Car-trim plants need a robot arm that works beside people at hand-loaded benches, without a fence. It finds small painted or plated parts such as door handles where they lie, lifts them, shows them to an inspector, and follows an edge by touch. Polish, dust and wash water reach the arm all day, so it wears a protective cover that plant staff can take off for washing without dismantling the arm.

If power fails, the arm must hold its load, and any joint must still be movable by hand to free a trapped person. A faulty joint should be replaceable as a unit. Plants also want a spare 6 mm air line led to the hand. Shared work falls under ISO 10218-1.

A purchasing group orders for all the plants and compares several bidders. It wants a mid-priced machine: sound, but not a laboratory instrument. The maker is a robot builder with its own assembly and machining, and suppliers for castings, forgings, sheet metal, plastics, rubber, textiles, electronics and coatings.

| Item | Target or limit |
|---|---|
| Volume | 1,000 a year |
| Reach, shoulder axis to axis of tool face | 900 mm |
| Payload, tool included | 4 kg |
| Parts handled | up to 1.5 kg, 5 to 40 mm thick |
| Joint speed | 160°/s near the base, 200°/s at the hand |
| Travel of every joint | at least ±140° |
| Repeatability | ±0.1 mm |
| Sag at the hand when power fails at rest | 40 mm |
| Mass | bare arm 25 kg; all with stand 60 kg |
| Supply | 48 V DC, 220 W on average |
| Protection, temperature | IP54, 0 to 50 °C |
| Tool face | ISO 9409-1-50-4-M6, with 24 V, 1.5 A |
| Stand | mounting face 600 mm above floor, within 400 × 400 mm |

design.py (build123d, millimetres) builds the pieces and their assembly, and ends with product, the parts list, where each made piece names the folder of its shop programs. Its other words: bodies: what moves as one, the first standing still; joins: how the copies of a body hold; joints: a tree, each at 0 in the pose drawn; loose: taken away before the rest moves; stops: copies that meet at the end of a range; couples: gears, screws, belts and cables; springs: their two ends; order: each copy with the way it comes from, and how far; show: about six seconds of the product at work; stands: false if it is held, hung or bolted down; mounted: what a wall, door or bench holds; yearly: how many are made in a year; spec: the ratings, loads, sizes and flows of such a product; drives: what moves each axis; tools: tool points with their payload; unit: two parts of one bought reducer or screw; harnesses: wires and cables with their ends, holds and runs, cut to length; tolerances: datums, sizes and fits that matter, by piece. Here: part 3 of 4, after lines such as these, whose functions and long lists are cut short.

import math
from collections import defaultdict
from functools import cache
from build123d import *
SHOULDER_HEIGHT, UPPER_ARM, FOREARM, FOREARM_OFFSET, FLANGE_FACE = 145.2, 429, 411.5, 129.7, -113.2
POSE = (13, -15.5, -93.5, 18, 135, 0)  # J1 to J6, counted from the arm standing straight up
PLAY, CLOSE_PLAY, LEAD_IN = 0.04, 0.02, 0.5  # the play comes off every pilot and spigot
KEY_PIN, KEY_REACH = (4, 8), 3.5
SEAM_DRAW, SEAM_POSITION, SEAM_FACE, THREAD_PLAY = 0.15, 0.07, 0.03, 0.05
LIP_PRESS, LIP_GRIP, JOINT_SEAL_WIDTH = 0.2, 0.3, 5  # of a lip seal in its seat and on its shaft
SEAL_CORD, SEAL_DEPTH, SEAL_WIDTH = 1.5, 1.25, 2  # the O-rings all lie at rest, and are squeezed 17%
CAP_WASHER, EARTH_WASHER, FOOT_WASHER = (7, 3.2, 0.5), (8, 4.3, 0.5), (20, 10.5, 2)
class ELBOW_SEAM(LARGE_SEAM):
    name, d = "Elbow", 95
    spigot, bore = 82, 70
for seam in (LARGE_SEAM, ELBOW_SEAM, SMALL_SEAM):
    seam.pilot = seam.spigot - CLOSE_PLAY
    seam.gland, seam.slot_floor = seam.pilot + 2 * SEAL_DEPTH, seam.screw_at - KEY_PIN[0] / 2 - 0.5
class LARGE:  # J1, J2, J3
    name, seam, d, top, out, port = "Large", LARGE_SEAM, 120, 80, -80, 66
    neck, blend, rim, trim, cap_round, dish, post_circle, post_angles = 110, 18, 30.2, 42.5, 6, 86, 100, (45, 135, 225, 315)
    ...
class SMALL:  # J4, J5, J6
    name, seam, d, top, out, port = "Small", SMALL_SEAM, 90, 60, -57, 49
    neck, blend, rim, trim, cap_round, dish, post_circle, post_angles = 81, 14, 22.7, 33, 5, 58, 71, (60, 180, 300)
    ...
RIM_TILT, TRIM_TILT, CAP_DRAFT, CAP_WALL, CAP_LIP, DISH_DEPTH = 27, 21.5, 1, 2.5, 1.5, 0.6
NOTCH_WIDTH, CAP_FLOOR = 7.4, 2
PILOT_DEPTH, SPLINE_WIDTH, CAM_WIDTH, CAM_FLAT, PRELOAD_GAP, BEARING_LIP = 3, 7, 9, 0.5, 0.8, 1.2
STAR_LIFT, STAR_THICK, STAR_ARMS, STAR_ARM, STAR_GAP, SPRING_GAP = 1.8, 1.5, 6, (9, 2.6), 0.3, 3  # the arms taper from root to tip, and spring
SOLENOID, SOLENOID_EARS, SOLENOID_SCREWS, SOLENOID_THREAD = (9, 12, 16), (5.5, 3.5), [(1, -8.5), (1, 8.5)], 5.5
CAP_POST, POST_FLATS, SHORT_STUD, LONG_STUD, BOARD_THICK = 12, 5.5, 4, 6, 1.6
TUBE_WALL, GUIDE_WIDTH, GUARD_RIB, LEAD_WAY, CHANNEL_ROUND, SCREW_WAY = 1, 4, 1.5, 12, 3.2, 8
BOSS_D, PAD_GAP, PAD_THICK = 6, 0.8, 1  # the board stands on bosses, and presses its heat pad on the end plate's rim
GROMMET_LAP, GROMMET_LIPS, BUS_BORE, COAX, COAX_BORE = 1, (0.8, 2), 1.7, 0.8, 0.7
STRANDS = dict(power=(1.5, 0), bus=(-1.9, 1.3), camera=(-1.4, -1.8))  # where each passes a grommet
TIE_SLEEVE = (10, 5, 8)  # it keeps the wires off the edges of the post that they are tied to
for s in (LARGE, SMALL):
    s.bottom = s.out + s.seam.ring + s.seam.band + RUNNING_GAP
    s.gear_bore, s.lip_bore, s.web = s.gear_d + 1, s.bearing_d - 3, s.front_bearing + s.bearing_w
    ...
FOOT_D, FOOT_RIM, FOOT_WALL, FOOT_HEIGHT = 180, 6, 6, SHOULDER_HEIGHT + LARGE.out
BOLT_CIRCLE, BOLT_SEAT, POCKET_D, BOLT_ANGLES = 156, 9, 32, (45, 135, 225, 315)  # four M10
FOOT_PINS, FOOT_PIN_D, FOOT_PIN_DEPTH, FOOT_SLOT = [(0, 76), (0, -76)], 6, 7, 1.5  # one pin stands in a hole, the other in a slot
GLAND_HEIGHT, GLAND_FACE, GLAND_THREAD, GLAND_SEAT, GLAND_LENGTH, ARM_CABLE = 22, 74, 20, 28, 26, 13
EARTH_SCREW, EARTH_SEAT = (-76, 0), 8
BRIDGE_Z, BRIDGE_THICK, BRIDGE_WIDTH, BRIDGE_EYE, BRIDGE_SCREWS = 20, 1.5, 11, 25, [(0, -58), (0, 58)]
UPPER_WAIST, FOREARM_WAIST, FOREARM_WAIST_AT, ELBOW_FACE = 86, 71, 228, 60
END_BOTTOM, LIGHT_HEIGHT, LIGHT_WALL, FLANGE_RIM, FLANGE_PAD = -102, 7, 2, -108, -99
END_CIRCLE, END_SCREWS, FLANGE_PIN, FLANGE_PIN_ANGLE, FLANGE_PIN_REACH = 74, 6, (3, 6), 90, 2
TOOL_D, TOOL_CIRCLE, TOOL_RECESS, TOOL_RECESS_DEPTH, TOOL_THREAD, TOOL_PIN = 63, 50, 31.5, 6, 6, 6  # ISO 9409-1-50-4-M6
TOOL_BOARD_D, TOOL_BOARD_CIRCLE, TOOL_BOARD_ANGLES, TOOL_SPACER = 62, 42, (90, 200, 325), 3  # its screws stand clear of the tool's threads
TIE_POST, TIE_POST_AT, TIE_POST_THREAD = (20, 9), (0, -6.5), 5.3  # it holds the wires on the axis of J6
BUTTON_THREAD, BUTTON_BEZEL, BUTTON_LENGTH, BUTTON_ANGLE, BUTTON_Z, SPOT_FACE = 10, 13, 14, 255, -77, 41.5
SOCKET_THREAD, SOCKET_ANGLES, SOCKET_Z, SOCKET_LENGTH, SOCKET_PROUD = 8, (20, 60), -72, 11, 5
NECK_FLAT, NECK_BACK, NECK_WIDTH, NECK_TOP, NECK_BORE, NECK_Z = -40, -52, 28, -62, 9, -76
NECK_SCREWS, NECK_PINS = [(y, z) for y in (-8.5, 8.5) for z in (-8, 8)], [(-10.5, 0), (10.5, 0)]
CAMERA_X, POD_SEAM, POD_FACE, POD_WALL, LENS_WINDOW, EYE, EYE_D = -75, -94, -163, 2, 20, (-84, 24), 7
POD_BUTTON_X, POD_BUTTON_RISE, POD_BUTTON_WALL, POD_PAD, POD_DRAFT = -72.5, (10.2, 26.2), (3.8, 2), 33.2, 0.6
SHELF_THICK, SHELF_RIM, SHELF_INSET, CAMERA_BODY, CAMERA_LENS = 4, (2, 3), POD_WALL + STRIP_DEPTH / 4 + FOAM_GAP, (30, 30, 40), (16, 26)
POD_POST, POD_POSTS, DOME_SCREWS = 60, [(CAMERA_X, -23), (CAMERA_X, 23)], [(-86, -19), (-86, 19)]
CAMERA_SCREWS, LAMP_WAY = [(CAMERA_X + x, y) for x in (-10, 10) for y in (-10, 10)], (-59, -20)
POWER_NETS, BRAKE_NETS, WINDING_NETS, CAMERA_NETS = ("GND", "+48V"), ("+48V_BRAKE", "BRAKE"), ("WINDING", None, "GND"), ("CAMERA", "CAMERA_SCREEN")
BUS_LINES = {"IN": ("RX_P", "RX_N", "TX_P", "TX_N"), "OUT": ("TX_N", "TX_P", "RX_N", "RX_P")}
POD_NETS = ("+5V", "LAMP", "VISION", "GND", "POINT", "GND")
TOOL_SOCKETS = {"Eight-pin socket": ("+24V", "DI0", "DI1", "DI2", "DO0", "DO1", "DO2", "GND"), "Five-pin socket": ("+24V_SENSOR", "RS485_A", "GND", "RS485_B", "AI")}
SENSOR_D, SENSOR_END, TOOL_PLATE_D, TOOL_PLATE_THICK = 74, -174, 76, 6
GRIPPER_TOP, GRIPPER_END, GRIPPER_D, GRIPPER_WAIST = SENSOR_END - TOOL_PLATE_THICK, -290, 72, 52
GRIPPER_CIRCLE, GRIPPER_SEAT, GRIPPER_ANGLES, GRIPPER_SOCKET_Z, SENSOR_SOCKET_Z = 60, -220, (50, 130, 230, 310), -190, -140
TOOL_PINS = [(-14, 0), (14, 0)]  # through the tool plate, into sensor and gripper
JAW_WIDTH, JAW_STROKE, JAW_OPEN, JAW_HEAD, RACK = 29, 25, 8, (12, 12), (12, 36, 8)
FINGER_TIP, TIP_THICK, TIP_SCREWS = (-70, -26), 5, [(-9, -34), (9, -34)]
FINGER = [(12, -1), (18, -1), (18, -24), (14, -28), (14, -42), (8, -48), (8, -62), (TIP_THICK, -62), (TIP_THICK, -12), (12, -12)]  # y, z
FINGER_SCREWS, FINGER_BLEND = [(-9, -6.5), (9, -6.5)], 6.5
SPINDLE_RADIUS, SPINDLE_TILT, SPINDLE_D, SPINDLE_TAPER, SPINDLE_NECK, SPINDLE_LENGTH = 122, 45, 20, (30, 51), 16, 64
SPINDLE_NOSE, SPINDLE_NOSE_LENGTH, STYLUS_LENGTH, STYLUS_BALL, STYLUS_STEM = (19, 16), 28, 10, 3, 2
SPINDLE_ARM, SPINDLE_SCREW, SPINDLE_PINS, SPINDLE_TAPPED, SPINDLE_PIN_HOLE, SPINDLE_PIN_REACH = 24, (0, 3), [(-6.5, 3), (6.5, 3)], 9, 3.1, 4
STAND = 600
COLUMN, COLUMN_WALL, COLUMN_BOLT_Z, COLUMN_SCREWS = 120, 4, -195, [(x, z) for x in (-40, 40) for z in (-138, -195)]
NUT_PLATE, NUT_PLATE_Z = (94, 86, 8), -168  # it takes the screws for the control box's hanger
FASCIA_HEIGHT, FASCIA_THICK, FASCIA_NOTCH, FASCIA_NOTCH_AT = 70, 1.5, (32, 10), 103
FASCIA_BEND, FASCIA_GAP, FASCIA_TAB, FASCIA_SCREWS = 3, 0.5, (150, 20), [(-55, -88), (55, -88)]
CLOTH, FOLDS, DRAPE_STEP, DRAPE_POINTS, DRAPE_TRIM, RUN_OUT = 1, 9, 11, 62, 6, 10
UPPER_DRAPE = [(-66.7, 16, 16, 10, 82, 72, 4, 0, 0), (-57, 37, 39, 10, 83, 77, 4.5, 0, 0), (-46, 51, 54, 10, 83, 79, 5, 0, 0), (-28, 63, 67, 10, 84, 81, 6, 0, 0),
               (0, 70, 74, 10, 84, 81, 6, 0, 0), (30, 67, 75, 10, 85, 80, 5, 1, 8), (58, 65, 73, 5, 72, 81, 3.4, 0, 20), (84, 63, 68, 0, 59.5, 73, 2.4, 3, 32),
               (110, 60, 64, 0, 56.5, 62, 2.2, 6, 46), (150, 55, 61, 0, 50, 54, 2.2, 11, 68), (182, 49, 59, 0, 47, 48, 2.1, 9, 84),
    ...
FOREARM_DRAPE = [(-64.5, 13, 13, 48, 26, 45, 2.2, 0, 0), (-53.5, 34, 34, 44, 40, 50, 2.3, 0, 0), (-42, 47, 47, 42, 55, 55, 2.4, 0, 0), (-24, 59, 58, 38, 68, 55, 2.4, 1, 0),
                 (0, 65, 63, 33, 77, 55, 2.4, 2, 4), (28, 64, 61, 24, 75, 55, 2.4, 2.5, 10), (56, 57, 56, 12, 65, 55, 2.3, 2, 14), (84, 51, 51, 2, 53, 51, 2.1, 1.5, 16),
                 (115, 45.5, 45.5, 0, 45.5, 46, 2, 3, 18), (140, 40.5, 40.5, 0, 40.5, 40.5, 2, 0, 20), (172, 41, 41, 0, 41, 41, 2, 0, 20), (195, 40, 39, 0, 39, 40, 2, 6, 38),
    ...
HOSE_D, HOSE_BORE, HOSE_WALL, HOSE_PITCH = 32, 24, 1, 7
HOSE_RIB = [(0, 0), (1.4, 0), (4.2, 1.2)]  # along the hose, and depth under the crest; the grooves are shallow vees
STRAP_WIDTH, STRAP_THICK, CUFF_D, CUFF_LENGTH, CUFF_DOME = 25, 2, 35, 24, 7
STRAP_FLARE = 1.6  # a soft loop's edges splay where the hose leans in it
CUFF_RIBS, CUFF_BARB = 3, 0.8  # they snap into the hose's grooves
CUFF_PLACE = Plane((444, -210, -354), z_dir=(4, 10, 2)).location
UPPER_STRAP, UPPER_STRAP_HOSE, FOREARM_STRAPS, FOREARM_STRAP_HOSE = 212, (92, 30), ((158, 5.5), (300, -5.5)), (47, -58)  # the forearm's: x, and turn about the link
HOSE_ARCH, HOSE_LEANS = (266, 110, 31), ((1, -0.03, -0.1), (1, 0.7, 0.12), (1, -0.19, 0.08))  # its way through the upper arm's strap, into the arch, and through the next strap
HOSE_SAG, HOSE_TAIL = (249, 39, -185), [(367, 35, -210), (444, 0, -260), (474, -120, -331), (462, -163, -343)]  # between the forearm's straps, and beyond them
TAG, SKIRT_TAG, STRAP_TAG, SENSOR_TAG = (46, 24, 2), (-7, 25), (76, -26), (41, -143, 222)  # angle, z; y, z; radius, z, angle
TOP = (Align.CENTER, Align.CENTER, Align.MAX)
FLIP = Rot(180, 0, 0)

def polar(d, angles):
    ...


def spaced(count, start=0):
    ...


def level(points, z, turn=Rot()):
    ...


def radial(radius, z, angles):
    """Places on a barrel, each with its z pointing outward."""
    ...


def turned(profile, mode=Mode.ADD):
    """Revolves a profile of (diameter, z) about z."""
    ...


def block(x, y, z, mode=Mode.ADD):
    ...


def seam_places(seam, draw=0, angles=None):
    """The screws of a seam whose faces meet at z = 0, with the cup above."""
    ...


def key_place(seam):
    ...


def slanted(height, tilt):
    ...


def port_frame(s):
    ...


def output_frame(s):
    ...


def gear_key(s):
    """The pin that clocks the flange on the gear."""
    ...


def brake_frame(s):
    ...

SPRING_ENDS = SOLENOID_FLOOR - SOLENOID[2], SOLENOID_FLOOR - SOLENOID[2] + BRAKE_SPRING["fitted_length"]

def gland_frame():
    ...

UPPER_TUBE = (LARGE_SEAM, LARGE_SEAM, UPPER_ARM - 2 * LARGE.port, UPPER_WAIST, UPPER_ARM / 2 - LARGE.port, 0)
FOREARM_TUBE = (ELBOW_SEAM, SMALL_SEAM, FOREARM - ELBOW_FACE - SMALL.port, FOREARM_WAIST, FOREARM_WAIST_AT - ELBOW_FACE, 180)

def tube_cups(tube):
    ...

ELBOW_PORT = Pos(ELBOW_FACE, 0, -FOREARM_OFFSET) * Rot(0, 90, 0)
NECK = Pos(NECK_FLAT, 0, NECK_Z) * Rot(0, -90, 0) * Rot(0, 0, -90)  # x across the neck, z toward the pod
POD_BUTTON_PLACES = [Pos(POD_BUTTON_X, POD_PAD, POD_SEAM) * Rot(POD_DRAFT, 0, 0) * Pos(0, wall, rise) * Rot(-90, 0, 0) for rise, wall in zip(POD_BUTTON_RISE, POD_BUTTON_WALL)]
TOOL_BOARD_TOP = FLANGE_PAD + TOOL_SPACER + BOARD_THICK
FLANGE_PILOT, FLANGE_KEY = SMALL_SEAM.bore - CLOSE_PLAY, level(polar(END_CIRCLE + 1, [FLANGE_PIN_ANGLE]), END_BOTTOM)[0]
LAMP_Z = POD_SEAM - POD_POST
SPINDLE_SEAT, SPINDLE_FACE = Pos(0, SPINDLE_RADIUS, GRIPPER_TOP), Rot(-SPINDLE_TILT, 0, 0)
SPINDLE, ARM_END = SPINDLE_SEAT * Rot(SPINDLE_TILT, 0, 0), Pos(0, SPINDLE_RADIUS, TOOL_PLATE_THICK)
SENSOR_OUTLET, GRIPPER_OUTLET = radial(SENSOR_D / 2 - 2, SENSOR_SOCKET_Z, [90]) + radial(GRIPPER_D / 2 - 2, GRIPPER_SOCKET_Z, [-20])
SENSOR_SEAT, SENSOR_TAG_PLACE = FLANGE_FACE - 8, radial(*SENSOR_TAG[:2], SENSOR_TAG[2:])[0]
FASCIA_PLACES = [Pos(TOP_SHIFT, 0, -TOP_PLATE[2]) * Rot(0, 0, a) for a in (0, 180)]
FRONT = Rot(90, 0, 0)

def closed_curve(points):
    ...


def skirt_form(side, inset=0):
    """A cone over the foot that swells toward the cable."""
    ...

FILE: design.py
def skirt_tag_place():
    cone = skirt_form(-1).faces().sort_by(SortBy.AREA)[-1]
    spot = cone.closest_points(Vector(*polar(170, [SKIRT_TAG[0] - 90])[0], SKIRT_TAG[1]))[0]
    normal = cone.normal_at(spot)
    return Plane(spot - 0.3 * normal, Vector(0, 0, 1).cross(normal), normal).location


def make_tag():
    with BuildPart() as part:
        with BuildSketch():
            RectangleRounded(*TAG[:2], 1)
        extrude(amount=TAG[2])
    return part.part


def strap(row, hose, placket_side):
    """A hook-and-loop band round sleeve and placket, with a loop that grips the hose."""
    minus, plus, depth, shift = row[1], row[2], row[4] + CLOTH / 2, placket_side * CLOTH / 2
    with BuildPart() as part:
        with BuildSketch(Plane.YZ):
            with Locations(Pos(hose[0] / 2, hose[1] / 2) * Rot(0, 0, math.degrees(math.atan2(hose[1], hose[0])))):
                SlotCenterToCenter(math.hypot(*hose), HOSE_D + 2 * STRAP_THICK + STRAP_FLARE)
            with Locations(((plus - minus) / 2, shift)):
                Ellipse((plus + minus) / 2 + STRAP_THICK, depth + STRAP_THICK)
            with Locations(hose):
                Circle(HOSE_D / 2, mode=Mode.SUBTRACT)
            add(closed_curve([((plus if y > 0 else minus) * y, shift + depth * z) for y, z in polar(2, spaced(DRAPE_POINTS))]), mode=Mode.SUBTRACT)
        extrude(amount=STRAP_WIDTH / 2, both=True)
        with Locations(*[Pos(side * STRAP_WIDTH / 2, *hose) * Rot(0, side * 90, 0) for side in (-1, 1)]):
            Cone(HOSE_D / 2, HOSE_D / 2 + STRAP_FLARE, (STRAP_WIDTH - HOSE_PITCH) / 2, align=TOP, mode=Mode.SUBTRACT)
    return part.part


def make_upper_arm_strap():
    y, z = STRAP_TAG
    with BuildPart() as part:
        add(strap(UPPER_DRAPE[11], UPPER_STRAP_HOSE, -1))
        block((-STRAP_WIDTH / 2 + 3, STRAP_WIDTH / 2 - 3), (y - 30, y), (z, z + STRAP_THICK))  # the loose end, which carries a tag
    return part.part


def make_forearm_strap():
    return strap(FOREARM_DRAPE[10], FOREARM_STRAP_HOSE, 1)


FOREARM_STRAP_PLACES = [Pos(x, 0, -FOREARM_OFFSET) * Rot(turn, 0, 0) for x, turn in FOREARM_STRAPS]


def upper_hose_path():
    """From the upper arm's strap, which bends it, to the foot of the arch over the elbow."""
    with BuildLine(mode=Mode.PRIVATE) as path:
        Spline((UPPER_STRAP, *UPPER_STRAP_HOSE), HOSE_ARCH, tangents=HOSE_LEANS[:2])
    return path.wire()


def forearm_hose_path():
    """From the cuff back to the forearm's first strap."""
    first, second = ((place * Pos(0, *FOREARM_STRAP_HOSE)).position for place in FOREARM_STRAP_PLACES)
    with BuildLine(mode=Mode.PRIVATE) as path:
        end = Line(CUFF_PLACE.position, (CUFF_PLACE * Pos(0, 0, CUFF_LENGTH)).position)
        Spline(end @ 1, *HOSE_TAIL[::-1], second, HOSE_SAG, first, tangents=[end % 1, -Vector(HOSE_LEANS[2])])
    return path.wire()


def hose_stretch(path):
    """A stretch of the hose that one link's straps carry."""
    ribs = [((start + along) / path.length, HOSE_D / 2 - depth) for start in range(0, round(path.length), HOSE_PITCH) for along, depth in HOSE_RIB]
    sections, across = [], Vector(0, 0, 1)
    for share, radius in [rib for rib in ribs if rib[0] < 1]:
        heading = path % share
        across = heading.cross(across).cross(heading).normalized()
        sections.append((radius, Plane(path @ share, across, heading)))
    with BuildPart() as part:
        for inset, mode in ((0, Mode.ADD), (HOSE_WALL, Mode.SUBTRACT)):
            loft([Face(Wire.make_circle(radius - inset, plane)) for radius, plane in sections], ruled=True, mode=mode)
    return part.part


def make_upper_arm_hose():
    return hose_stretch(upper_hose_path())


def make_forearm_hose():
    return hose_stretch(forearm_hose_path())


def make_hose_cuff():
    """Its three ribs ride over the hose's crests on their ramps, and catch behind them."""
    bore = HOSE_D - 2 * CUFF_BARB
    rib = ((HOSE_D, HOSE_RIB[1][0]), (bore, 3.3), (bore, 5.1), (HOSE_D, HOSE_PITCH))
    ribs = [(d, k * HOSE_PITCH + z) for k in range(CUFF_RIBS) for d, z in rib]
    with BuildPart() as part:
        turned([(0, -CUFF_DOME), (CUFF_D, -CUFF_DOME), (CUFF_D, CUFF_LENGTH, 0.7), (HOSE_D, CUFF_LENGTH, LEAD_IN), *ribs[::-1], (HOSE_D, 0), (0, 0)])
        fillet(part.edges().filter_by(GeomType.CIRCLE).sort_by(Axis.Z)[0], CUFF_DOME + 2)
    return part.part


# ================================================================ where everything stands
def next_wrist(output):
    return output * Pos(0, 0, SMALL.out - SMALL.port) * Rot(0, 0, 180) * Rot(0, -90, 0)


SIZES = (LARGE, LARGE, LARGE, SMALL, SMALL, SMALL)
LINKS = ("base", "shoulder", "upper arm", "forearm", "wrist 1", "wrist 2", "end module")
CASE_LINK, OUTPUT_LINK = (1, 2, 2, 3, 4, 5), (0, 1, 3, 4, 5, 6)
PEDESTAL = Pos(0, 0, STAND)
CASE, OUTPUT = [None] * 6, [None] * 6  # each module's frame, on its housing and on its output flange
OUTPUT[0] = PEDESTAL * Pos(0, 0, SHOULDER_HEIGHT)
CASE[0] = OUTPUT[0] * Rot(0, 0, 90 + POSE[0])
OUTPUT[1] = CASE[0] * port_frame(LARGE) * Pos(0, 0, -LARGE.out)
CASE[1] = OUTPUT[1] * Rot(0, 0, 180 + POSE[1])
CASE[2] = CASE[1] * Pos(UPPER_ARM, 0, 0) * Rot(0, 0, 180)
OUTPUT[2] = CASE[2] * Rot(0, 0, 180 + POSE[2])
CASE[3] = OUTPUT[2] * Pos(FOREARM, 0, -FOREARM_OFFSET) * Rot(0, 180, 0)
OUTPUT[3] = CASE[3] * Rot(0, 0, -POSE[3])
CASE[4] = next_wrist(OUTPUT[3])
OUTPUT[4] = CASE[4] * Rot(0, 0, -POSE[4])
CASE[5] = next_wrist(OUTPUT[4])
OUTPUT[5] = END = CASE[5] * Rot(0, 0, -POSE[5])
BRIDGE_GROMMET = Pos(0, 0, BRIDGE_Z - BOARD_THICK) * Rot(0, 0, 90)

PLACES, BODIES, PRESSED_PINS = defaultdict(list), {link: [] for link in LINKS}, []
UP, DOWN, AT_ROOT, SUNK_PIN = (0, 0, 1), (0, 0, -1), Pos(0, 0, SEAL_WIDTH / 2), Pos(0, 0, -KEY_PIN[1])


def point(frame, *at):
    return [round(v, 4) for v in (frame * Pos(*at)).position]


def direction(frame, *way):
    return [round(v, 7) for v in ((frame * Pos(*way)).position - frame.position).normalized()]


class Station:
    """Places copies in one frame and on one body, and gives the steps that fit them."""

    def __init__(self, frame, body):
        self.frame, self.body = frame, body

    def copy(self, piece, place):
        PLACES[piece].append(self.frame * place)
        BODIES.setdefault(self.body, []).append(f"{piece}-{len(PLACES[piece])}")
        return BODIES[self.body][-1]

    def put(self, piece, way=UP, travel=150, at=None):
        places = at if isinstance(at, list) else [at or Pos()]
        return {"put": [self.copy(piece, p) for p in places], "from": direction(self.frame, *way), "travel": travel}

    def each(self, piece, places, travel=20):
        """Every copy comes in along its own axis."""
        return [self.put(piece, direction(p, *UP), travel, p) for p in places]

    def pin(self, piece, holder, place):
        """A dowel, pressed into what the step holder has put."""
        step, = self.each(piece, [place])
        PRESSED_PINS.append([*step["put"], *holder["put"], "press"])
        return step

    def wrap(self, piece, place, how):
        return {"put": [self.copy(piece, place)], "in_place": how}

    def group(self, name, steps, way=UP, travel=150):
        return [{"group": name, "steps": steps}, {"put": ["@" + name], "from": direction(self.frame, *way), "travel": travel}]


def together(*steps):
    return {**steps[0], "put": [copy for step in steps for copy in step["put"]]}


def of_joint(j, piece, k=0, count=1):
    in_foot = (SIZES[j], piece) == (LARGE, "grommet")
    return f"{SIZES[j].name} {piece}-{j % 3 * count + k + in_foot + 1}"

def module_steps(j):
    """A joint module, built and run in on the bench, and changed as a whole."""
    s, name = SIZES[j], f"J{j + 1}"
    n = s.name
    case, out = Station(CASE[j], LINKS[CASE_LINK[j]]), Station(OUTPUT[j], LINKS[OUTPUT_LINK[j]])
    spin, pin = Station(CASE[j], name + " rotor"), Station(CASE[j] * brake_frame(s), name + " catch")

    def bearing(z, way):
        return together(case.put(f"{n} bearing outer ring", way, at=Pos(0, 0, z)), spin.put(f"{n} bearing inner ring", at=Pos(0, 0, z)))

    return [
        case.put(f"{n} housing"),
        case.put(f"{n} stator"),
        case.put(f"{n} preload wave washer", at=Pos(0, 0, s.front_bearing - PRELOAD_GAP)),
        *case.group(name + " shaft", [
            spin.put(f"{n} rotor shaft"),
            spin.put(f"{n} rotor", DOWN, at=Pos(0, 0, s.stack[0])),
            bearing(s.front_bearing, DOWN),
            bearing(s.rear_bearing, UP)]),
        *case.group(name + " plate", [
            case.put(f"{n} end plate"),
            together(case.put("Brake solenoid", DOWN, 40, brake_frame(s)), pin.put("Solenoid plunger"),
                     case.put("Solenoid return spring", at=brake_frame(s) * Pos(0, 0, SPRING_ENDS[0]))),
            case.put("Solenoid screw", DOWN, 30, [brake_frame(s) * p for p in level(SOLENOID_SCREWS, -SOLENOID_EARS[1], FLIP)]),
            pin.put("Catch pin", UP, 30)]),
        case.put("End plate screw", UP, 40, level(polar(s.lug_circle, s.lug_angles), s.plate)),
        spin.put(f"{n} wave generator", DOWN),
        spin.put(f"{n} shaft seal", DOWN, at=Pos(0, 0, s.cam_top - CAM_WIDTH) * FLIP),
        *case.group(name + " gear", [  # the tube is pressed in on the bench, against a hollow anvil in the open cup
            together(out.put(f"{n} crossed roller bearing inner ring"), out.put(f"{n} flexspline"), case.put(f"{n} crossed roller bearing outer ring"), case.put(f"{n} circular spline")),
            out.put(f"{n} cable tube", DOWN)], DOWN),
        case.put(f"{n} gear screw", DOWN, 70, level(polar(s.gear_circle, spaced(s.gear_screws)), s.gear_seat - s.gear_flange, FLIP)),
        case.put(f"{n} joint seal", DOWN, 30, Pos(0, 0, s.seal_floor - JOINT_SEAL_WIDTH)),
        *out.group(name + " flange", [
            flange := out.put(f"{n} output flange"),
            out.pin("Key pin", flange, gear_key(s) * Pos(0, 0, KEY_REACH - KEY_PIN[1])),
            out.pin("Key pin", flange, output_frame(s) * key_place(s.seam) * SUNK_PIN),
            out.put(f"{n} wire guard", DOWN, 30, Pos(0, 0, s.cup_floor) * FLIP)], DOWN),
        out.put(f"{n} output screw", DOWN, 40, level(polar(s.out_circle, spaced(s.out_screws)), s.cup_floor, FLIP)),
        spin.put(f"{n} friction ring", UP, 50),
        spin.put(f"{n} encoder shim", UP, 50, Pos(0, 0, s.plate + STAR_LIFT)),
        spin.put(f"{n} brake star", UP, 50, Pos(0, 0, s.plate + STAR_LIFT) * Rot(0, 0, s.pin_angle + 180 / STAR_ARMS)),
        spin.put(f"{n} pressure ring", UP, 50, Pos(0, 0, s.star_top)),
        spin.put(f"{n} brake shim", UP, 50, Pos(0, 0, s.star_top + STAR_THICK)),
        spin.put("Elbow brake wave washer" if j == 2 else f"{n} brake wave washer", UP, 50, Pos(0, 0, s.spring_foot)),
        *spin.group(name + " nut", [
            spin.put(f"{n} encoder nut"),
            spin.put("Motor encoder ring", UP, 20, Pos(0, 0, s.rings)),
            together(*[at.put(f"{n} guide bearing {side} ring", UP, 20, Pos(0, 0, s.guide_seat)) for at, side in ((spin, "outer"), (out, "inner"))])], UP, 50),
        out.put(f"{n} output encoder ring", UP, 50, Pos(0, 0, s.rings)),
        case.put(f"{n} heat pad", UP, 40, Pos(0, 0, s.board - PAD_GAP)),
        case.put(f"{n} drive board", UP, 40, Pos(0, 0, s.board)),
        case.put("Cap post", UP, 40, level(polar(s.post_circle, s.post_angles), s.board + BOARD_THICK)),
        case.put("Tie sleeve", UP, 20, level(polar(s.post_circle, s.post_angles[:1]), s.cap_seat - (CAP_POST + TIE_SLEEVE[2]) / 2)),
        *case.each(f"{n} seam seal", [port_frame(s) * AT_ROOT]),
    ]


def seam_steps(frame, link, seam):
    at, wedged = Station(frame, link), [p * Pos(0, 0, SEAM_DRAW - THREAD_PLAY) for p in seam_places(seam, SEAM_DRAW)]
    return [*at.each(f"Seam screw M{seam.screw}", wedged), at.wrap(f"{seam.name} seam band", Pos(0, 0, seam.ring - 0.45), "opened")]


def tube_steps(name, tube, frame, link):
    at = Station(frame, link)
    return at.group(link + " tube", [cups := at.put(name), *[at.pin("Key pin", cups, cup * key_place(seam) * SUNK_PIN) for cup, seam in tube_cups(tube)]], UP, 60)


def output_seam(j):
    return seam_steps(OUTPUT[j] * output_frame(SIZES[j]), LINKS[OUTPUT_LINK[j]], SIZES[j].seam)


def port_seam(j):
    return seam_steps(CASE[j] * port_frame(SIZES[j]), LINKS[CASE_LINK[j]], SIZES[j].seam)


def fit_module(j, way):
    return Station(CASE[j], None).group(f"J{j + 1} module", module_steps(j), way, 60)


def cap_steps(j):
    s, case = SIZES[j], Station(CASE[j], LINKS[CASE_LINK[j]])
    gasket, seats = slanted(s.rim, RIM_TILT).location, level(polar(s.post_circle, s.post_angles), s.cap_seat + CAP_FLOOR)
    return [case.put(f"{s.name} grommet", UP, 20, Pos(0, 0, s.board)),
            case.put(f"{s.name} cap gasket", UP, 90, gasket),
            *case.group(f"J{j + 1} cap", [case.put(f"{s.name} cap"), case.put(f"{s.name} trim ring", DOWN, 70)], UP, 90),
            case.put("Cap washer", UP, 20, seats),
            case.put("Cap screw", UP, 20, [seat * Pos(0, 0, CAP_WASHER[2]) for seat in seats])]


def pedestal_steps():
    top = Station(PEDESTAL, "base")
    return [
        top.put("Floor plate", at=Pos(0, 0, -STAND)),
        top.put("Column"),
        top.put("Nut plate", UP, 250, Pos(0, COLUMN_WALL + NUT_PLATE[2] - COLUMN / 2, NUT_PLATE_Z) * FRONT),
        top.put("Top plate"),
        top.put("Column bolt", (0, -1, 0), 20, Pos(0, -COLUMN / 2, COLUMN_BOLT_Z) * FRONT),
        top.put("Column screw", (0, -1, 0), 20, [Pos(x, -COLUMN / 2, z) * FRONT for x, z in COLUMN_SCREWS]),
        *[top.put("Fascia", DOWN, 60, p) for p in FASCIA_PLACES],
        top.put("Fascia screw", DOWN, 90, [p * q for p in FASCIA_PLACES for q in level(FASCIA_SCREWS, -FASCIA_THICK, FLIP)]),
        top.put("Locating pin", UP, 20, level(FOOT_PINS, -8)),
    ]


def foot_steps():
    """The foot is wired on the bench, through its open sole; its leads stand out of the spigot, and pass up the cable tube as J1 is lowered."""
    base, bolts, earth_lug = Station(PEDESTAL, "base"), polar(BOLT_CIRCLE, BOLT_ANGLES), Pos(*EARTH_SCREW, EARTH_SEAT - 1) * FLIP
    return [
        *base.group("foot", [
            base.put("Foot"),
            *base.each("Cable gland", [gland_frame()], 30),
            *base.each("Earth washer", [earth_lug]),
            *base.each("Earth screw", [earth_lug * Pos(0, 0, EARTH_WASHER[2])]),
            base.put("Wire bridge", DOWN, 30, Pos(0, 0, BRIDGE_Z - BRIDGE_THICK)),
            base.put("Bridge screw", DOWN, 30, level(BRIDGE_SCREWS, BRIDGE_Z - BRIDGE_THICK, FLIP)),
            base.put("Large grommet", UP, 70, BRIDGE_GROMMET),
            *base.each("Large seam seal", [Pos(0, 0, FOOT_HEIGHT) * AT_ROOT])]),
        base.put("Foot washer", UP, 90, level(bolts, BOLT_SEAT)),
        base.put("Foot bolt", UP, 90, level(bolts, BOLT_SEAT + FOOT_WASHER[2])),
    ]


def elbow_steps():
    fore = Station(OUTPUT[2], "forearm")
    return fore.group("elbow", [fore.put("Elbow"), *fore.each("Large seam seal", [Pos(0, 0, LARGE.out) * AT_ROOT]), *fore.each("Elbow seam seal", [ELBOW_PORT * AT_ROOT])], DOWN, 60)


def end_module_steps():
    end = Station(END, LINKS[6])
    board_screws, button = polar(TOOL_BOARD_CIRCLE, TOOL_BOARD_ANGLES), radial(SPOT_FACE, BUTTON_Z, [BUTTON_ANGLE])
    return [
        *end.group("end module", [
            end.put("End housing"),
            *end.each("Wrist button", button),
            *[step for name, place in zip(TOOL_SOCKETS, radial(SPOT_FACE, SOCKET_Z, SOCKET_ANGLES)) for step in end.each(name, [place])],
            *end.each("Small seam seal", [Pos(0, 0, SMALL.out) * AT_ROOT]),
            end.put("Light ring", DOWN, 20, Pos(0, 0, END_BOTTOM))], DOWN, 60),
        *output_seam(5), *pod_steps(),
        *end.group("tool flange", [
            flange := end.put("Tool flange"),
            end.pin("Flange pin", flange, FLANGE_KEY * Pos(0, 0, FLANGE_PIN_REACH - FLANGE_PIN[1])),
            end.put("Tool flange seal", UP, 20, Pos(0, 0, END_BOTTOM - SEAL_DEPTH / 2)),
            end.put("Board spacer", UP, 20, level([*board_screws, TIE_POST_AT], FLANGE_PAD)),
            end.put("Tool board", UP, 20, Pos(0, 0, FLANGE_PAD + TOOL_SPACER)),
            end.put("Tool board screw", UP, 20, level(board_screws, TOOL_BOARD_TOP)),
            end.put("Tie post", UP, 20, level([TIE_POST_AT], TOOL_BOARD_TOP)),
            end.put("Tie sleeve", UP, 20, Pos(*TIE_POST_AT, TOOL_BOARD_TOP + TIE_POST[0] - TIE_SLEEVE[2]))], DOWN, 40),
        end.put("Tool flange screw", DOWN, 20, level(polar(END_CIRCLE, spaced(END_SCREWS)), FLANGE_RIM + 3, FLIP)),
    ]


def pod_steps():
    end, to_pod, face = Station(END, LINKS[6]), (-1, 0, 0), POD_FACE - POD_WALL
    return [
        end.put("Bracket pin", to_pod, 20, [NECK * p for p in level(NECK_PINS, -5)]),
        *end.group("camera", [
            end.put("Camera bracket"),
            end.wrap("Pod seal", Pos(), "wound"),
            end.put("Camera", DOWN, 20, Pos(CAMERA_X, 0, POD_SEAM)),
            end.put("Camera screw", UP, 40, level(CAMERA_SCREWS, POD_SEAM + SHELF_THICK))], to_pod, 30),
        end.put("Bracket screw", to_pod, 50, [NECK * p for p in level(NECK_SCREWS, NECK_FLAT - NECK_BACK)]),
        *end.group("pod dome", [
            end.put("Pod dome"),
            *end.each("Wrist button", POD_BUTTON_PLACES),
            *[end.put("Button nut", (0, -1, 0), 14, p * Pos(0, 0, -wall)) for p, wall in zip(POD_BUTTON_PLACES, POD_BUTTON_WALL)]], UP, 60),
        end.put("Dome screw", DOWN, 80, level(DOME_SCREWS, POD_SEAM, FLIP)),
        end.put("Pod post", DOWN, 80, level(POD_POSTS, POD_SEAM, FLIP)),
        end.put("Lamp board", DOWN, 20, Pos(CAMERA_X, 0, LAMP_Z) * FLIP),
        end.put("Pod nose", DOWN, 90),
        end.put("Nose screw", DOWN, 30, level(POD_POSTS, POD_FACE, FLIP)),
        end.put("Pod face", DOWN, 20, Pos(0, 0, face)),
        end.put("Lens window", DOWN, 20, Pos(CAMERA_X, 0, face + 1)),
        end.put("Eye window", DOWN, 20, Pos(*EYE, face + 1)),
    ]


def tool_steps():
    end = Station(END, LINKS[6])
    jaws = [Station(END * Rot(0, 0, a) * Pos(0, JAW_OPEN, GRIPPER_END), body) for a, body in ((0, "rear jaw"), (180, "front jaw"))]
    return [
        end.put("Locating pin", DOWN, 20, level(polar(TOOL_CIRCLE, [180]), FLANGE_FACE - 7)),
        end.put("Force sensor", DOWN, 80),
        end.put("Sensor screw", DOWN, 80, level(polar(TOOL_CIRCLE, spaced(4, 45)), SENSOR_SEAT, FLIP)),
        *end.group("tool plate", [
            plate := end.put("Tool plate", at=Pos(0, 0, GRIPPER_TOP)),
            *[end.pin("Locating pin", plate, p) for p in level(TOOL_PINS, GRIPPER_TOP - 4)],
            *[end.pin("Bracket pin", plate, SPINDLE_SEAT * p) for p in level(SPINDLE_PINS, -SPINDLE_PIN_REACH)],
            end.put("Spindle", DOWN, 20, SPINDLE),
            end.put("Spindle screw", UP, 20, SPINDLE_SEAT * Pos(*SPINDLE_SCREW, TOOL_PLATE_THICK)),
            end.put("Spindle nose", direction(SPINDLE, *DOWN), 20, SPINDLE * Pos(0, 0, -SPINDLE_LENGTH)),
            end.put("Stylus", direction(SPINDLE, *DOWN), 20, SPINDLE * Pos(0, 0, -SPINDLE_LENGTH - SPINDLE_NOSE_LENGTH))], DOWN, 40),
        end.put("Tool plate screw", DOWN, 30, level(polar(TOOL_CIRCLE, spaced(4)), GRIPPER_TOP, FLIP)),
        together(end.put("Gripper", DOWN), *[jaw.put("Gripper jaw") for jaw in jaws]),
        end.put("Gripper screw", DOWN, 130, level(polar(GRIPPER_CIRCLE, GRIPPER_ANGLES), GRIPPER_SEAT, FLIP)),
        *[jaw.put("Finger", (0, 1, 0), 30) for jaw in jaws],
        *[jaw.put("Finger screw", (0, 1, 0), 20, [Pos(x, FINGER[1][0], z) * Rot(-90, 0, 0) for x, z in FINGER_SCREWS]) for jaw in jaws],
        *[jaw.put("Finger tip", DOWN, 50, Pos(0, TIP_THICK, 0) * Rot(90, 0, 0)) for jaw in jaws],
        *[jaw.put("Tip screw", (0, 1, 0), 20, [Pos(x, FINGER[3][0], z) * Rot(-90, 0, 0) for x, z in TIP_SCREWS]) for jaw in jaws],
        Station(END, "work").put("Door handle", DOWN, 60),
    ]


def sleeve_steps():
    """Each cover is sewn on the bench, laid round its link and shut at its placket."""
    base, hood, upper, fore = Station(PEDESTAL, "base"), Station(CASE[0], "shoulder"), Station(CASE[1], "upper arm"), Station(OUTPUT[2], "forearm")
    return [*[at.wrap(piece, Pos(), "opened") for at, cover in zip((base, hood, upper, fore), COVERS) for piece in cover],
            upper.wrap("Upper arm strap", Pos(UPPER_STRAP, 0, 0), "wound"),
            *[fore.wrap("Forearm strap", place, "wound") for place in FOREARM_STRAP_PLACES],
            upper.wrap("Upper arm hose", Pos(), "threaded"),
            fore.wrap("Forearm hose", Pos(), "threaded"),
            fore.put("Hose cuff", direction(CUFF_PLACE, *DOWN), 30, CUFF_PLACE),
            *base.each("Tag", [skirt_tag_place()]),
            *upper.each("Tag", [Pos(UPPER_STRAP, *STRAP_TAG) * FLIP * Rot(0, 0, 90)]),
            *Station(END, LINKS[6]).each("Tag", [SENSOR_TAG_PLACE], 4)]


AWAY_FROM_PORT = (-1, 0, 0)
COVERS = [("Skirt", "Skirt back", "Skirt placket"), ("Left hood panel", "Right hood panel", "Hood placket"), ("Left sleeve panel", "Right sleeve panel", "Upper arm placket"),
          ("Lower sleeve panel", "Upper sleeve panel", "Forearm placket")]
ORDER = [
    *pedestal_steps(), *foot_steps(),
    *fit_module(0, UP), *output_seam(0),
    *fit_module(1, UP), *output_seam(1),
    *tube_steps("Upper arm", UPPER_TUBE, CASE[1] * port_frame(LARGE), "upper arm"), *port_seam(1),
    *fit_module(2, AWAY_FROM_PORT), *port_seam(2),
    *elbow_steps(), *output_seam(2),
    *tube_steps("Forearm", FOREARM_TUBE, OUTPUT[2] * ELBOW_PORT, "forearm"), *seam_steps(OUTPUT[2] * ELBOW_PORT, "forearm", ELBOW_SEAM),
    *fit_module(3, AWAY_FROM_PORT), *port_seam(3),
    *fit_module(4, AWAY_FROM_PORT), *output_seam(3),
    *fit_module(5, AWAY_FROM_PORT), *output_seam(4),
    *end_module_steps(),
    *[step for j in range(6) for step in cap_steps(j)],
    *tool_steps(), *sleeve_steps(),
]


# ================================================================ wiring
# Rails. 48 V, 15 A (27 A for a second, within which the controller plans its moves) passes from drive board to drive board to the tool board. It comes from the control
# box, which has the mains, a slow 15 A fuse, the resistor that takes the braking energy, and the stop button: that halts the motors, and then its contactors cut the 48 V.
# The wrist hangs behind an 8 A fuse on the board of J3, and each brake's coil behind one of 250 mA. Each drive board makes 12 V (gate drivers), 5 V (encoder readers) and 3.3 V.
# The tool board makes 24 V (light ring, and the two sockets behind limiters of 1.5 and 0.3 A), 5 V (lamp) and 3.3 V. The holding brakes catch when the 48 V drops.
# Three strands run from board to board, and part at each: the supply, EtherCAT as a twisted star quad between transformers, and the camera's coaxial cable.
# Every plug passes the cable tubes, so that the strands are finished and tested beforehand, and each is laid while its link is still open.
# Only their stretch on a joint's axis takes its twist: 1500 degrees a metre in J1, of the 1710 that the AWG16 bears, and 2330 in J6, of the AWG20's 2550.
DRIVE_SOCKETS = {"HUB": "J1", "PORT": "J2", "IN": "J3", "OUT": "J4", "motor": "J5", "brake": "J6", "HUB coax": "J7", "PORT coax": "J8", "winding": "J9", "WRIST": "J10"}
POWER_COLOURS, BUS_COLOURS, PHASE_COLOURS = ("black", "red"), ("yellow", "orange", "white", "blue"), ("red", "white", "black")
POD_COLOURS = ("orange", "brown", "yellow", "black", "blue", "black")
TOOL_COLOURS = {8: ("white", "brown", "green", "yellow", "grey", "pink", "blue", "red"), 5: ("brown", "white", "blue", "black", "grey")}  # IEC 61076-2-104
FEEDS = (("AWG16", 15), ("AWG16", 14), ("AWG16", 12), ("AWG20", 6.5), ("AWG20", 5), ("AWG20", 4), ("AWG20", 0.9))  # into each board, from the base outward
TORSION_WIRE, HYBRID_CORE, BASE_COAX = "PTFE flex", 9.7, 2.5
# Each strand's place across the port's channel. Its tie on the cap post: angle round the post, distance, height. Its tie on the tool board's post: x, y, depth.
PORT_LANES, PORT_TIES = dict(power=1, bus=3, camera=-1), dict(power=(273, 7.5, 3.5), bus=(303, 6, 6), camera=(245, 5.6, 7))
POST_TIES = dict(power=(1.5, 0, 6), bus=(-1.2, -0.5, 4), camera=(-3, -1.8, 2))
# The coax bears less twist than the wires, and has a slack loop beyond the tube where its run is short.
COAX_SLACK = dict(foot=[(-24, -22, 22), (-30, 8, 30), (-12, 20, 42), (-2, 4, 60)], wrist=[(52, -12, -4), (48, -10, -18), (45, 6, -18), (41, 15, -6)],
                  end=[(-2, -14, -53), (18, -18, -53), (24, 10, -54), (0, 26, -54), (-24, 10, -55), (-20, -16, -57), (-7, -10, -64)])
# Free lengths between ends and holds.
LINK_CUTS = {"J1 to J2": (230, 230, 235), "J2 to J3": (470, 475, 475), "J3 to J4": (615, 615, 622), "J4 to J5": (175, 178, 215), "J5 to J6": (175, 174, 215), "J6 to end module": (130, 130, 315)}
CUT = {"arm cable": (806, 33), "cores": (16,), "coax": (51,), "earth": (127,), "foot camera": (38,), "J1 power": (196,), "J1 bus": (192,), "J1 camera": (290,),
       **{f"{link} {strand}": (length,) for link, lengths in LINK_CUTS.items() for strand, length in zip(STRANDS, lengths)}, "foot power": (58,), "foot bus": (60,),
       "Large PORT to PORT": (36,), "Large PORT to IN": (50,), "Large PORT to OUT": (45,), "Large HUB to HUB coax": (45,), "Large PORT to PORT coax": (45,),
       "Small PORT to PORT": (44,), "Small PORT to IN": (38,), "Small HUB to HUB coax": (60,), "Small PORT to PORT coax": (50,),
       "Large HUB to HUB": (42,), "Large HUB to WRIST": (50,), "Large HUB to IN": (39,), "Large HUB to OUT": (48,), "Small HUB to HUB": (70,), "Small HUB to OUT": (37,),
       "tie post power": (65,), "tie post bus": (55,), "tie post camera": (95,), "Large brake": (70,), "Small brake": (90,),
       "Large motor": (65, 42), "winding": (28,), "Small motor": (80,),
       "pod": (60,), "vision": (30,), "point": (29,), "lamp": (100,), "button": (60,), **dict.fromkeys(TOOL_SOCKETS, (60,)),
       "gripper": (132, 184), "sensor": (95,), "hose rise": (1172,), "hose bend": (58,), "hose arch": (634,), "hose tail": (559,)}


def run(name, *stations, **more):
    """Stations are ends and holds by name, and between them the points that the fitter leads the wires along."""
    lengths, via = iter(CUT.get(name, ())), []
    for k, station in enumerate(stations):
        via += [station, next(lengths, 0)] if isinstance(station, str) and k < len(stations) - 1 else [station]
    return {"via": via, **more}


def way(frame, *points):
    return [point(frame, *p) for p in points]


def end_on(copy, by, place, **more):
    """An end that leaves along the place's z, with its pins along x."""
    return {"on": copy, "by": by, "at": point(place, 0, 0, 0), "out": direction(place, *UP), "row": direction(place, 1, 0, 0), **more}


def plug(board, ref, **more):
    return {"board": board, "ref": ref, **more}


def drive_plug(j, socket, **more):
    return plug(of_joint(j, "drive board"), DRIVE_SOCKETS[socket], **more)


def over_board(j, *points):
    return way(CASE[j] * Pos(0, 0, SIZES[j].board + BOARD_THICK), *points)


def channel_way(j, name, aside=0, above=0):
    """Up a channel of the end plate."""
    s = SIZES[j]
    return way(CASE[j] * Rot(0, 0, s.channels[name][0]), *[((s.well + s.room) / 4 + GUARD_RIB / 2, aside, z) for z in (s.sleeve_top - 1, s.board + BOARD_THICK + above)])


def hub_way(j, strand):
    """Down the cable tube."""
    s = SIZES[j]
    return [point(CASE[j], *STRANDS[strand], s.board - 8), point(OUTPUT[j], *STRANDS[strand], s.cup_floor - 3)]


def port_way(j, strand):
    """Down the channel, and out of the side port."""
    s, aside = SIZES[j], PORT_LANES[strand]
    return [channel_way(j, "port", aside)[0], *way(CASE[j], (s.port - 12, 0.18 * s.d + aside, s.sleeve_top / 3), (s.port + 6, 0.08 * s.d + aside, 0))]


def grommet_hold(copy, place, strand):
    return {"by": copy, "at": point(place, *STRANDS[strand], BOARD_THICK), "along": direction(place, *UP), "after": copy}


def tie_hold(j, strand):
    """On the cap post beside the port's channel."""
    s, (angle, distance, height) = SIZES[j], PORT_TIES[strand]
    place = CASE[j] * Rot(0, 0, s.post_angles[0]) * Pos(s.post_circle / 2, 0, s.board + BOARD_THICK + height) * Rot(0, 0, angle) * Pos(distance, 0, 0)
    return {"tie": f"Tie sleeve-{j + 1}", "at": point(place, 0, 0, 0), "along": direction(place, *UP)}


def post_hold(strand):
    """On the tool board's tie post, in line with J6."""
    x, y, down = POST_TIES[strand]
    return {"tie": "Tie sleeve-7", "at": point(END, x, y, TOOL_BOARD_TOP + TIE_POST[0] - down), "along": direction(END, *DOWN)}


# How the wires are led over a drive board, from the hold at the hub or the port to each socket.
LEADS = {("Large", "HUB", "HUB"): [(3, 9, 11), (0, 20, 7)], ("Large", "HUB", "WRIST"): [(4, 4, 11), (0, 10, 8)], ("Large", "PORT", "PORT"): [(37, 23, 12), (37, 14, 6)],
         ("Large", "HUB", "IN"): [(0, -4, 12), (8, -2, 14)], ("Large", "HUB", "OUT"): [(0, -4, 12), (14, -2, 14)], ("Large", "PORT", "IN"): [(36, 19, 15), (22, 11, 14)], ("Large", "PORT", "OUT"): [(36, 19, 15)],
         ("Large", "HUB", "HUB coax"): [(-5, 1, 11), (-9, 10, 9), (-6, 17, 4)], ("Large", "PORT", "PORT coax"): [(31, 27, 14), (18, 23, 6)],
         ("Small", "HUB", "HUB"): [(5, 0, 10), (13, 2, 11), (20, 10, 9), (20.5, 18, 7), (16, 21, 5)], ("Small", "PORT", "PORT"): [(25, 20, 12), (27, 13, 6)],
         ("Small", "HUB", "OUT"): [(-1, 6, 11), (2, 17, 13)], ("Small", "PORT", "IN"): [(23, 21, 14), (15, 15, 14)],
         ("Small", "HUB", "HUB coax"): [(-4, 1, 11), (-4, 12, 7), (-4, 27, 5), (0, 34, 3)], ("Small", "PORT", "PORT coax"): [(17, 25, 14), (8, 27.5, 14), (-1, 28, 10), (-1, 29.5, 3)]}


def board_end(j, side, bus, end, strand, **when):
    """Where a strand reaches a drive board: its plug, its hold, and the run between them."""
    s, name = SIZES[j], f"{end} {strand}"
    socket = dict(power="WRIST" if (j, side) == (2, "HUB") else side, bus=bus, camera=side + " coax")[strand]
    more = {"keyed": "a blue sleeve at IN, a yellow one at OUT" if strand == "bus" else "by its length"}
    if strand == "camera":
        more["exit"] = direction(CASE[j], 1 if (s, side) == (LARGE, "PORT") else -1, 0, 0)
    if strand == "power" and (s is SMALL or socket == "WRIST"):  # a Micro-Fit's rating with two circuits and AWG20
        more |= {"amps": 7, "out": direction(CASE[j], *((0, 1, 0) if s is SMALL else (1, 0, 0)))}
    hold = grommet_hold(of_joint(j, "grommet"), CASE[j] * Pos(0, 0, s.board), strand) if side == "HUB" else tie_hold(j, strand) | when
    lead = run(f"{s.name} {side} to {socket}", name + " hold", *over_board(j, *LEADS[s.name, side, socket]), name, **cover_of(strand))
    return {name: drive_plug(j, socket, **more, **when)}, {name + " hold": hold}, [lead]


def cover_of(strand):
    return {"cover": "twisted"} if strand == "bus" else {}


def wrist_end(strand):
    """From the tie post the strands turn back up to their plugs."""
    name, camera = "b " + strand, end_on("Camera-1", "U.FL", END * Pos(CAMERA_X - 4, 0, POD_SEAM) * Rot(0, 0, 90), exit=direction(END, 1, 0, 0), after="Bracket screw-4")
    end, points = dict(power=(plug("Tool board-1", "J1"), [(2, 5, -89), (3, 10, -83), (6, 8, -70), (9, 1, -65)]),
                       bus=(plug("Tool board-1", "J2"), [(-4, 0, -87), (-8, -7, -86), (-4, -16, -79), (4, -21, -77)]),
                       camera=(camera, [(-7, -3, -84), (-15, -6, -80), (-26, -2, NECK_Z), (NECK_BACK, 0, NECK_Z - 2), (-64, 0, -84)]))[strand]
    return {name: end}, {name + " hold": post_hold(strand)}, [run("tie post " + strand, name + " hold", *way(END, *points), name, **cover_of(strand))]


def link_sides(j):
    return "PORT" if j < 2 else "HUB", "HUB" if j == 0 else "PORT"


def link_way(j, strand):
    """From the board of one joint to that of the next."""
    (first, second), ways, aside = link_sides(j), {"HUB": hub_way, "PORT": port_way}, PORT_LANES[strand]
    between = way(OUTPUT[2], (6, aside, -105), (ELBOW_FACE, aside, -FOREARM_OFFSET)) if j == 2 else []
    if strand == "camera" and j > 2:
        between = way(END, *COAX_SLACK["end"]) if j == 5 else way(CASE[j + 1], *COAX_SLACK["wrist"])
    return [*ways[first](j, strand), *between, *(ways[second](j + 1, strand)[::-1] if j < 5 else [])]


def foot_end(strand):
    """From the wire bridge up the axis of J1 to its board."""
    ends, holds, runs = board_end(0, "HUB", "IN", "hub", strand, after="@J1 module")
    hold, points = grommet_hold("Large grommet-1", PEDESTAL * BRIDGE_GROMMET, strand), []
    if strand == "camera":
        hold = {"tie": "Wire bridge-1", "at": point(PEDESTAL, -2, -42, BRIDGE_Z - BRIDGE_THICK - COAX), "along": [-1, 1, 0]}
        points = [*way(PEDESTAL, *COAX_SLACK["foot"]), *hub_way(0, strand)[::-1]]
    return ends, holds | {"bridge " + strand: hold}, [run("J1 " + strand, "bridge " + strand, *points, *holds, **cover_of(strand)), *runs]


def coax_coupling(side, **more):
    return {"by": "SMA", "at": point(PEDESTAL, 22, -34, 6), "out": [0, side, 0], **more}


def coax(start, end, kind="high-flex micro coax", d=COAX):
    return {"kind": kind, "d": d, "from": start, "to": end, "amps": 0.13}


def base_harness():
    """One jacket holds three 2.5 mm2 cores, a screened Cat5e star quad, and a 50 ohm coaxial line that runs unbroken to its plug. The others are crimped to torsion wires."""
    (size, amps), along, power, bus = FEEDS[0], [-1, 0, 0], foot_end("power"), foot_end("bus")
    cores = [(net, f"{size} {colour}", amps, f"hub power.{n}") for n, (net, colour) in enumerate(zip(POWER_NETS, POWER_COLOURS), 1)]
    cores += [("IN_" + line, "AWG28 " + colour, 0.05, f"hub bus.{n}") for n, (line, colour) in enumerate(zip(BUS_LINES["IN"], BUS_COLOURS), 1)]
    cores.append(("PE", size + " green-yellow", 0, "earth.1"))  # the screen's drain wire is crimped into the same ring
    return {"name": "Arm cable", "after": "Large grommet-1",
            "ends": {"box": {"by": "open", "at": [440, 0, ARM_CABLE / 2 + 1], "out": along}, "coax": coax_coupling(1, mates="Camera cable.foot"),
                     "strip": {"by": "strip", "at": point(PEDESTAL, GLAND_FACE - 32, 0, GLAND_HEIGHT), "along": along},
                     "earth": {"on": "Earth screw-1", "by": "ring M4", "at": point(PEDESTAL, *EARTH_SCREW, EARTH_SEAT), "out": [1, 0, 0], "row": [0, 0, -1], "after": "Earth screw-1"}, **power[0], **bus[0]},
            "holds": {"gland": {"by": "Cable gland-1", "at": point(PEDESTAL, GLAND_FACE + 17, 0, GLAND_HEIGHT), "along": along},
                      "fork": {"at": point(PEDESTAL, GLAND_FACE - 16, 0, GLAND_HEIGHT), "along": along}, **power[1], **bus[1]},
            "runs": [run("arm cable", "box", *way(PEDESTAL, (350, 0, -575), (305, 0, -490), (294, 0, -330), (282, 0, -187), (267, 0, -103), (243, 0, -32), (208, 0, 13), (167, 0, 27), (123, 0, 24)),
                         "gland", "fork", cover="sleeve"),
                     run("cores", "fork", "strip"), run("coax", "fork", "coax"), run("earth", "strip", *way(PEDESTAL, (14, 18, 12), (-35, 12, 8)), "earth"),
                     run("foot power", "strip", *way(PEDESTAL, (20, 3, 11), (7, 2, 6)), "bridge power"), *power[2],
                     run("foot bus", "strip", *way(PEDESTAL, (20, -3, 11), (5, -3, 6)), "bridge bus", **cover_of("bus")), *bus[2]],
            "cables": [{"kind": "7x0.08 screened hybrid robot cable with a Cat5e star quad", "d": HYBRID_CORE, "from": "box", "to": "strip",
                        "cores": [[net, str(n), str(n), wire.replace(size, "2.5 mm2"), amps] for n, (net, wire, amps, _) in enumerate(cores, 1)]},
                       coax("box", "coax", "RG316 coax", BASE_COAX)],
            "wires": [[net, f"strip.{n}", end, f"{wire} {TORSION_WIRE}", amps] for n, (net, wire, amps, end) in enumerate(cores, 1)]}


def camera_cable():
    """From the coupling in the foot to the board of J1."""
    ends, holds, runs = foot_end("camera")
    return {"name": "Camera cable", "after": "Large grommet-1", "ends": {"foot": coax_coupling(-1, mates="Arm cable.coax"), **ends},
            "holds": holds, "runs": [run("foot camera", "foot", *way(PEDESTAL, (15, -56, 10)), "bridge camera"), *runs], "cables": [coax("foot", "hub camera")]}

def link_harness(j, strand):
    """It is drawn through the open link, and its far end is led up to the board as the next module goes on. Each side's transmitter meets the other's receiver."""
    (first, second), (size, amps), name = link_sides(j), FEEDS[j + 1], f"J{j + 1} to {'end module' if j == 5 else f'J{j + 2}'} {strand}"
    laid = {1: "@upper arm tube", 2: "@elbow", 5: "@end module"}.get(j, f"@J{j + 1} module")
    near = board_end(j, first, "OUT", "a", strand, **({"after": "@tool flange"} if j == 5 else {}))
    far = wrist_end(strand) if j == 5 else board_end(j + 1, second, "IN", "b", strand, after=f"@J{j + 2} module")
    cover = {"cover": "braid"} if strand == "power" and j in (1, 2) else cover_of(strand)
    content = dict(power={"wires": [[net + "_WRIST>" + net if (j, n) == (2, 2) else net, f"a power.{n}", f"b power.{n}", f"{size} {colour} {TORSION_WIRE}", amps]
                                    for n, (net, colour) in enumerate(zip(POWER_NETS, POWER_COLOURS), 1)]},
                   bus={"wires": [[f"OUT_{BUS_LINES['OUT'][n]}>IN_{BUS_LINES['IN'][m]}", f"a bus.{n + 1}", f"b bus.{m + 1}", f"AWG28 {BUS_COLOURS[m]} {TORSION_WIRE}", 0.05]
                                  for n, m in enumerate((1, 0, 3, 2))]},
                   camera={"cables": [coax("a camera", "b camera")]})[strand]
    return {"name": name, "after": laid, "ends": near[0] | far[0], "holds": near[1] | far[1], "runs": [run(name, *near[1], *link_way(j, strand), *far[1], **cover), *near[2], *far[2]], **content}


def module_leads(j):
    s, board = SIZES[j], of_joint(j, "drive board")
    outlet = CASE[j] * radial(s.stator / 2 - 2.5, s.stack[1] + s.winding / 2, s.channels["motor"][:1])[0] * Rot(0, 0, 90)
    ends = {"motor": end_on(of_joint(j, "stator"), "lead", outlet, pitch=2), "board": drive_plug(j, "motor", after=board)}
    holds, channel = {}, channel_way(j, "motor")
    if s is LARGE:
        size, brake, sensor = "AWG18", [(-20, 39, 13)], "winding"
        ends[sensor], holds["fork"] = drive_plug(j, sensor, after=board), {"body": LINKS[CASE_LINK[j]], "at": over_board(j, (17, -32, 11))[0], "along": direction(CASE[j], -1, 4, 0)}
        runs = [run("Large motor", "motor", *channel, "fork", *over_board(j, (12, -17, 7)), "board"), run("winding", "fork", *over_board(j, (10, -22, 14)), sensor)]
    else:
        size, brake, sensor = "AWG22", [(-30, 19, 12), (-18, 19, 10), (-12, 25, 13)], "board"
        runs = [run("Small motor", "motor", *channel, *over_board(j, (12, -29, 10), (18, -21, 8)), "board")]
    return [{"name": f"J{j + 1} motor leads", "after": of_joint(j, "stator"), "ends": ends, "holds": holds, "runs": runs,
             "wires": [*[[phase, f"motor.{2 * n + 1}", f"board.{s.motor_nets.index(phase) + 1}", f"{size} {PHASE_COLOURS[n]} silicone", s.amps] for n, phase in enumerate("UVW")],
                       *[[WINDING_NETS[n], f"motor.{n + 2}", f"{sensor}.{n + 1}", "AWG28 green silicone", 0.001] for n in (0, 2)]]},
            {"name": f"J{j + 1} brake leads", "after": board,
             "ends": {"coil": end_on(f"Brake solenoid-{j + 1}", "lead", CASE[j] * brake_frame(s) * Pos(0, SOLENOID[1] / 2, -11) * Rot(-90, 0, 0), pitch=1.5), "board": drive_plug(j, "brake")},
             "runs": [run(s.name + " brake", "coil", *channel_way(j, "brake"), *over_board(j, *brake), "board")],
             "wires": [[net, f"coil.{n}", f"board.{n}", f"AWG28 {colour} silicone", 0.17] for n, (net, colour) in enumerate(zip(BRAKE_NETS, ("red", "blue")), 1)]}]


def wrist_harnesses():
    board, behind = "Tool board-1", lambda place, length: END * place * Pos(0, 0, -length) * FLIP
    sockets, targets = radial(SPOT_FACE, SOCKET_Z, SOCKET_ANGLES), [f"{end}.{n}" for end in ("lamp", "vision", "point") for n in (1, 2)]
    return [{"name": "Pod", "after": "@pod dome",
             "ends": {"board": plug(board, "J3", fitted_in_place=True), "lamp": plug("Lamp board-1", "J1"),
                      **{name: end_on(f"Wrist button-{n}", "lead", behind(place, BUTTON_LENGTH), pitch=2) for n, name, place in zip((2, 3), ("vision", "point"), POD_BUTTON_PLACES)}},
             "holds": {"fork": {"body": LINKS[6], "at": point(END, NECK_BACK - 7, 0, NECK_Z), "along": direction(END, -1, 0, 0)}},
             "runs": [run("pod", "board", *way(END, (-16, 1, NECK_Z), (NECK_FLAT, 0, NECK_Z)), "fork"), run("vision", "fork", "vision"), run("point", "fork", "point"),
                      run("lamp", "fork", *way(END, (-66, -11, -77), (*LAMP_WAY, POD_SEAM + 6), (*LAMP_WAY, POD_SEAM - 6), (-55, -10, -120)), "lamp")],
             "wires": [[net, f"board.{n}", end, f"AWG28 {colour} silicone", 0.15] for n, (net, end, colour) in enumerate(zip(POD_NETS, targets, POD_COLOURS), 1)]},
            {"name": "Wrist button leads", "after": "Light ring-1",
             "ends": {"button": end_on("Wrist button-1", "lead", behind(radial(SPOT_FACE, BUTTON_Z, [BUTTON_ANGLE])[0], BUTTON_LENGTH), pitch=2), "board": plug(board, "J4")},
             "runs": [run("button", "button", *way(END, (-3, -16, -64), (6, -13, -64)), "board")],
             "wires": [["FREE", "button.1", "board.1", "AWG28 white silicone", 0.01], ["GND", "button.2", "board.2", "AWG28 black silicone", 0.01]]},
            *[{"name": f"Socket {k + 1} leads", "after": "Light ring-1",
               "ends": {"socket": end_on(socket + "-1", "lead", behind(place, SOCKET_LENGTH), pitch=1), "board": plug(board, f"J{k + 5}", fitted_in_place=True)},
               "runs": [run(socket, "socket", *way(END, over), "board")],
               "wires": [[net, f"socket.{n}", f"board.{n}", f"AWG26 {colour} silicone", amps if net.startswith(("+24V", "GND")) else 0.02] for n, (net, colour) in enumerate(zip(nets, TOOL_COLOURS[len(nets)]), 1)]}
              for k, ((socket, nets), place, over, amps) in enumerate(zip(TOOL_SOCKETS.items(), sockets, ((14, 4, -60), (6, 19, -60)), (1.35, 0.1)))]]


def tool_harnesses():
    (eight, five), down = TOOL_SOCKETS.values(), direction(END, *DOWN)
    plugs = [end_on(socket + "-1", f"M8 {len(nets)}", END * place * Rot(0, 0, 90), exit=down) for (socket, nets), place in zip(TOOL_SOCKETS.items(), radial(SPOT_FACE + SOCKET_PROUD, SOCKET_Z, SOCKET_ANGLES))]

    def lead(start, end, d, nets, pins, amps):
        return {"kind": f"{len(pins)}x0.25 robot cable", "d": d, "from": start, "to": end,
                "cores": [[nets[pin - 1], str(pin), str(pin), TOOL_COLOURS[len(nets)][pin - 1], amps if nets[pin - 1].startswith(("+24V", "GND")) else 0.02] for pin in pins]}

    loop = way(END, (22, 80, -190), (42, 76, -207), (58, 50, -219), (70, 22, -221), (78, 0, -210), (75, -15, -197), (60, -20, -190))
    return [{"name": "Gripper lead", "after": "Gripper screw-4",
             "ends": {"plug": plugs[0], "gripper": end_on("Gripper-1", "lead", END * GRIPPER_OUTLET * Pos(0, 0, 8))},
             "holds": {"arm": {"tie": "Tool plate-1", "at": point(END, SPINDLE_ARM / 2 + 2.5, 62, GRIPPER_TOP + TOOL_PLATE_THICK / 2), "along": direction(END, 0, 1, -0.4)}},
             "runs": [run("gripper", "plug", *way(END, (44, 24, -135), (28, 38, -163)), "arm", *loop, "gripper")],
             "cables": [lead("plug", "gripper", 4.5, eight, (1, 2, 5, 8), 0.7)]},
            {"name": "Sensor lead", "after": "Gripper screw-4",
             "ends": {"plug": plugs[1], "sensor": end_on("Force sensor-1", "lead", END * SENSOR_OUTLET * Pos(0, 0, 6))},
             "runs": [run("sensor", "plug", *way(END, (14, 66, -125)), "sensor")],
             "cables": [lead("plug", "sensor", 3.5, five, (1, 2, 3, 4), 0.1)]}]
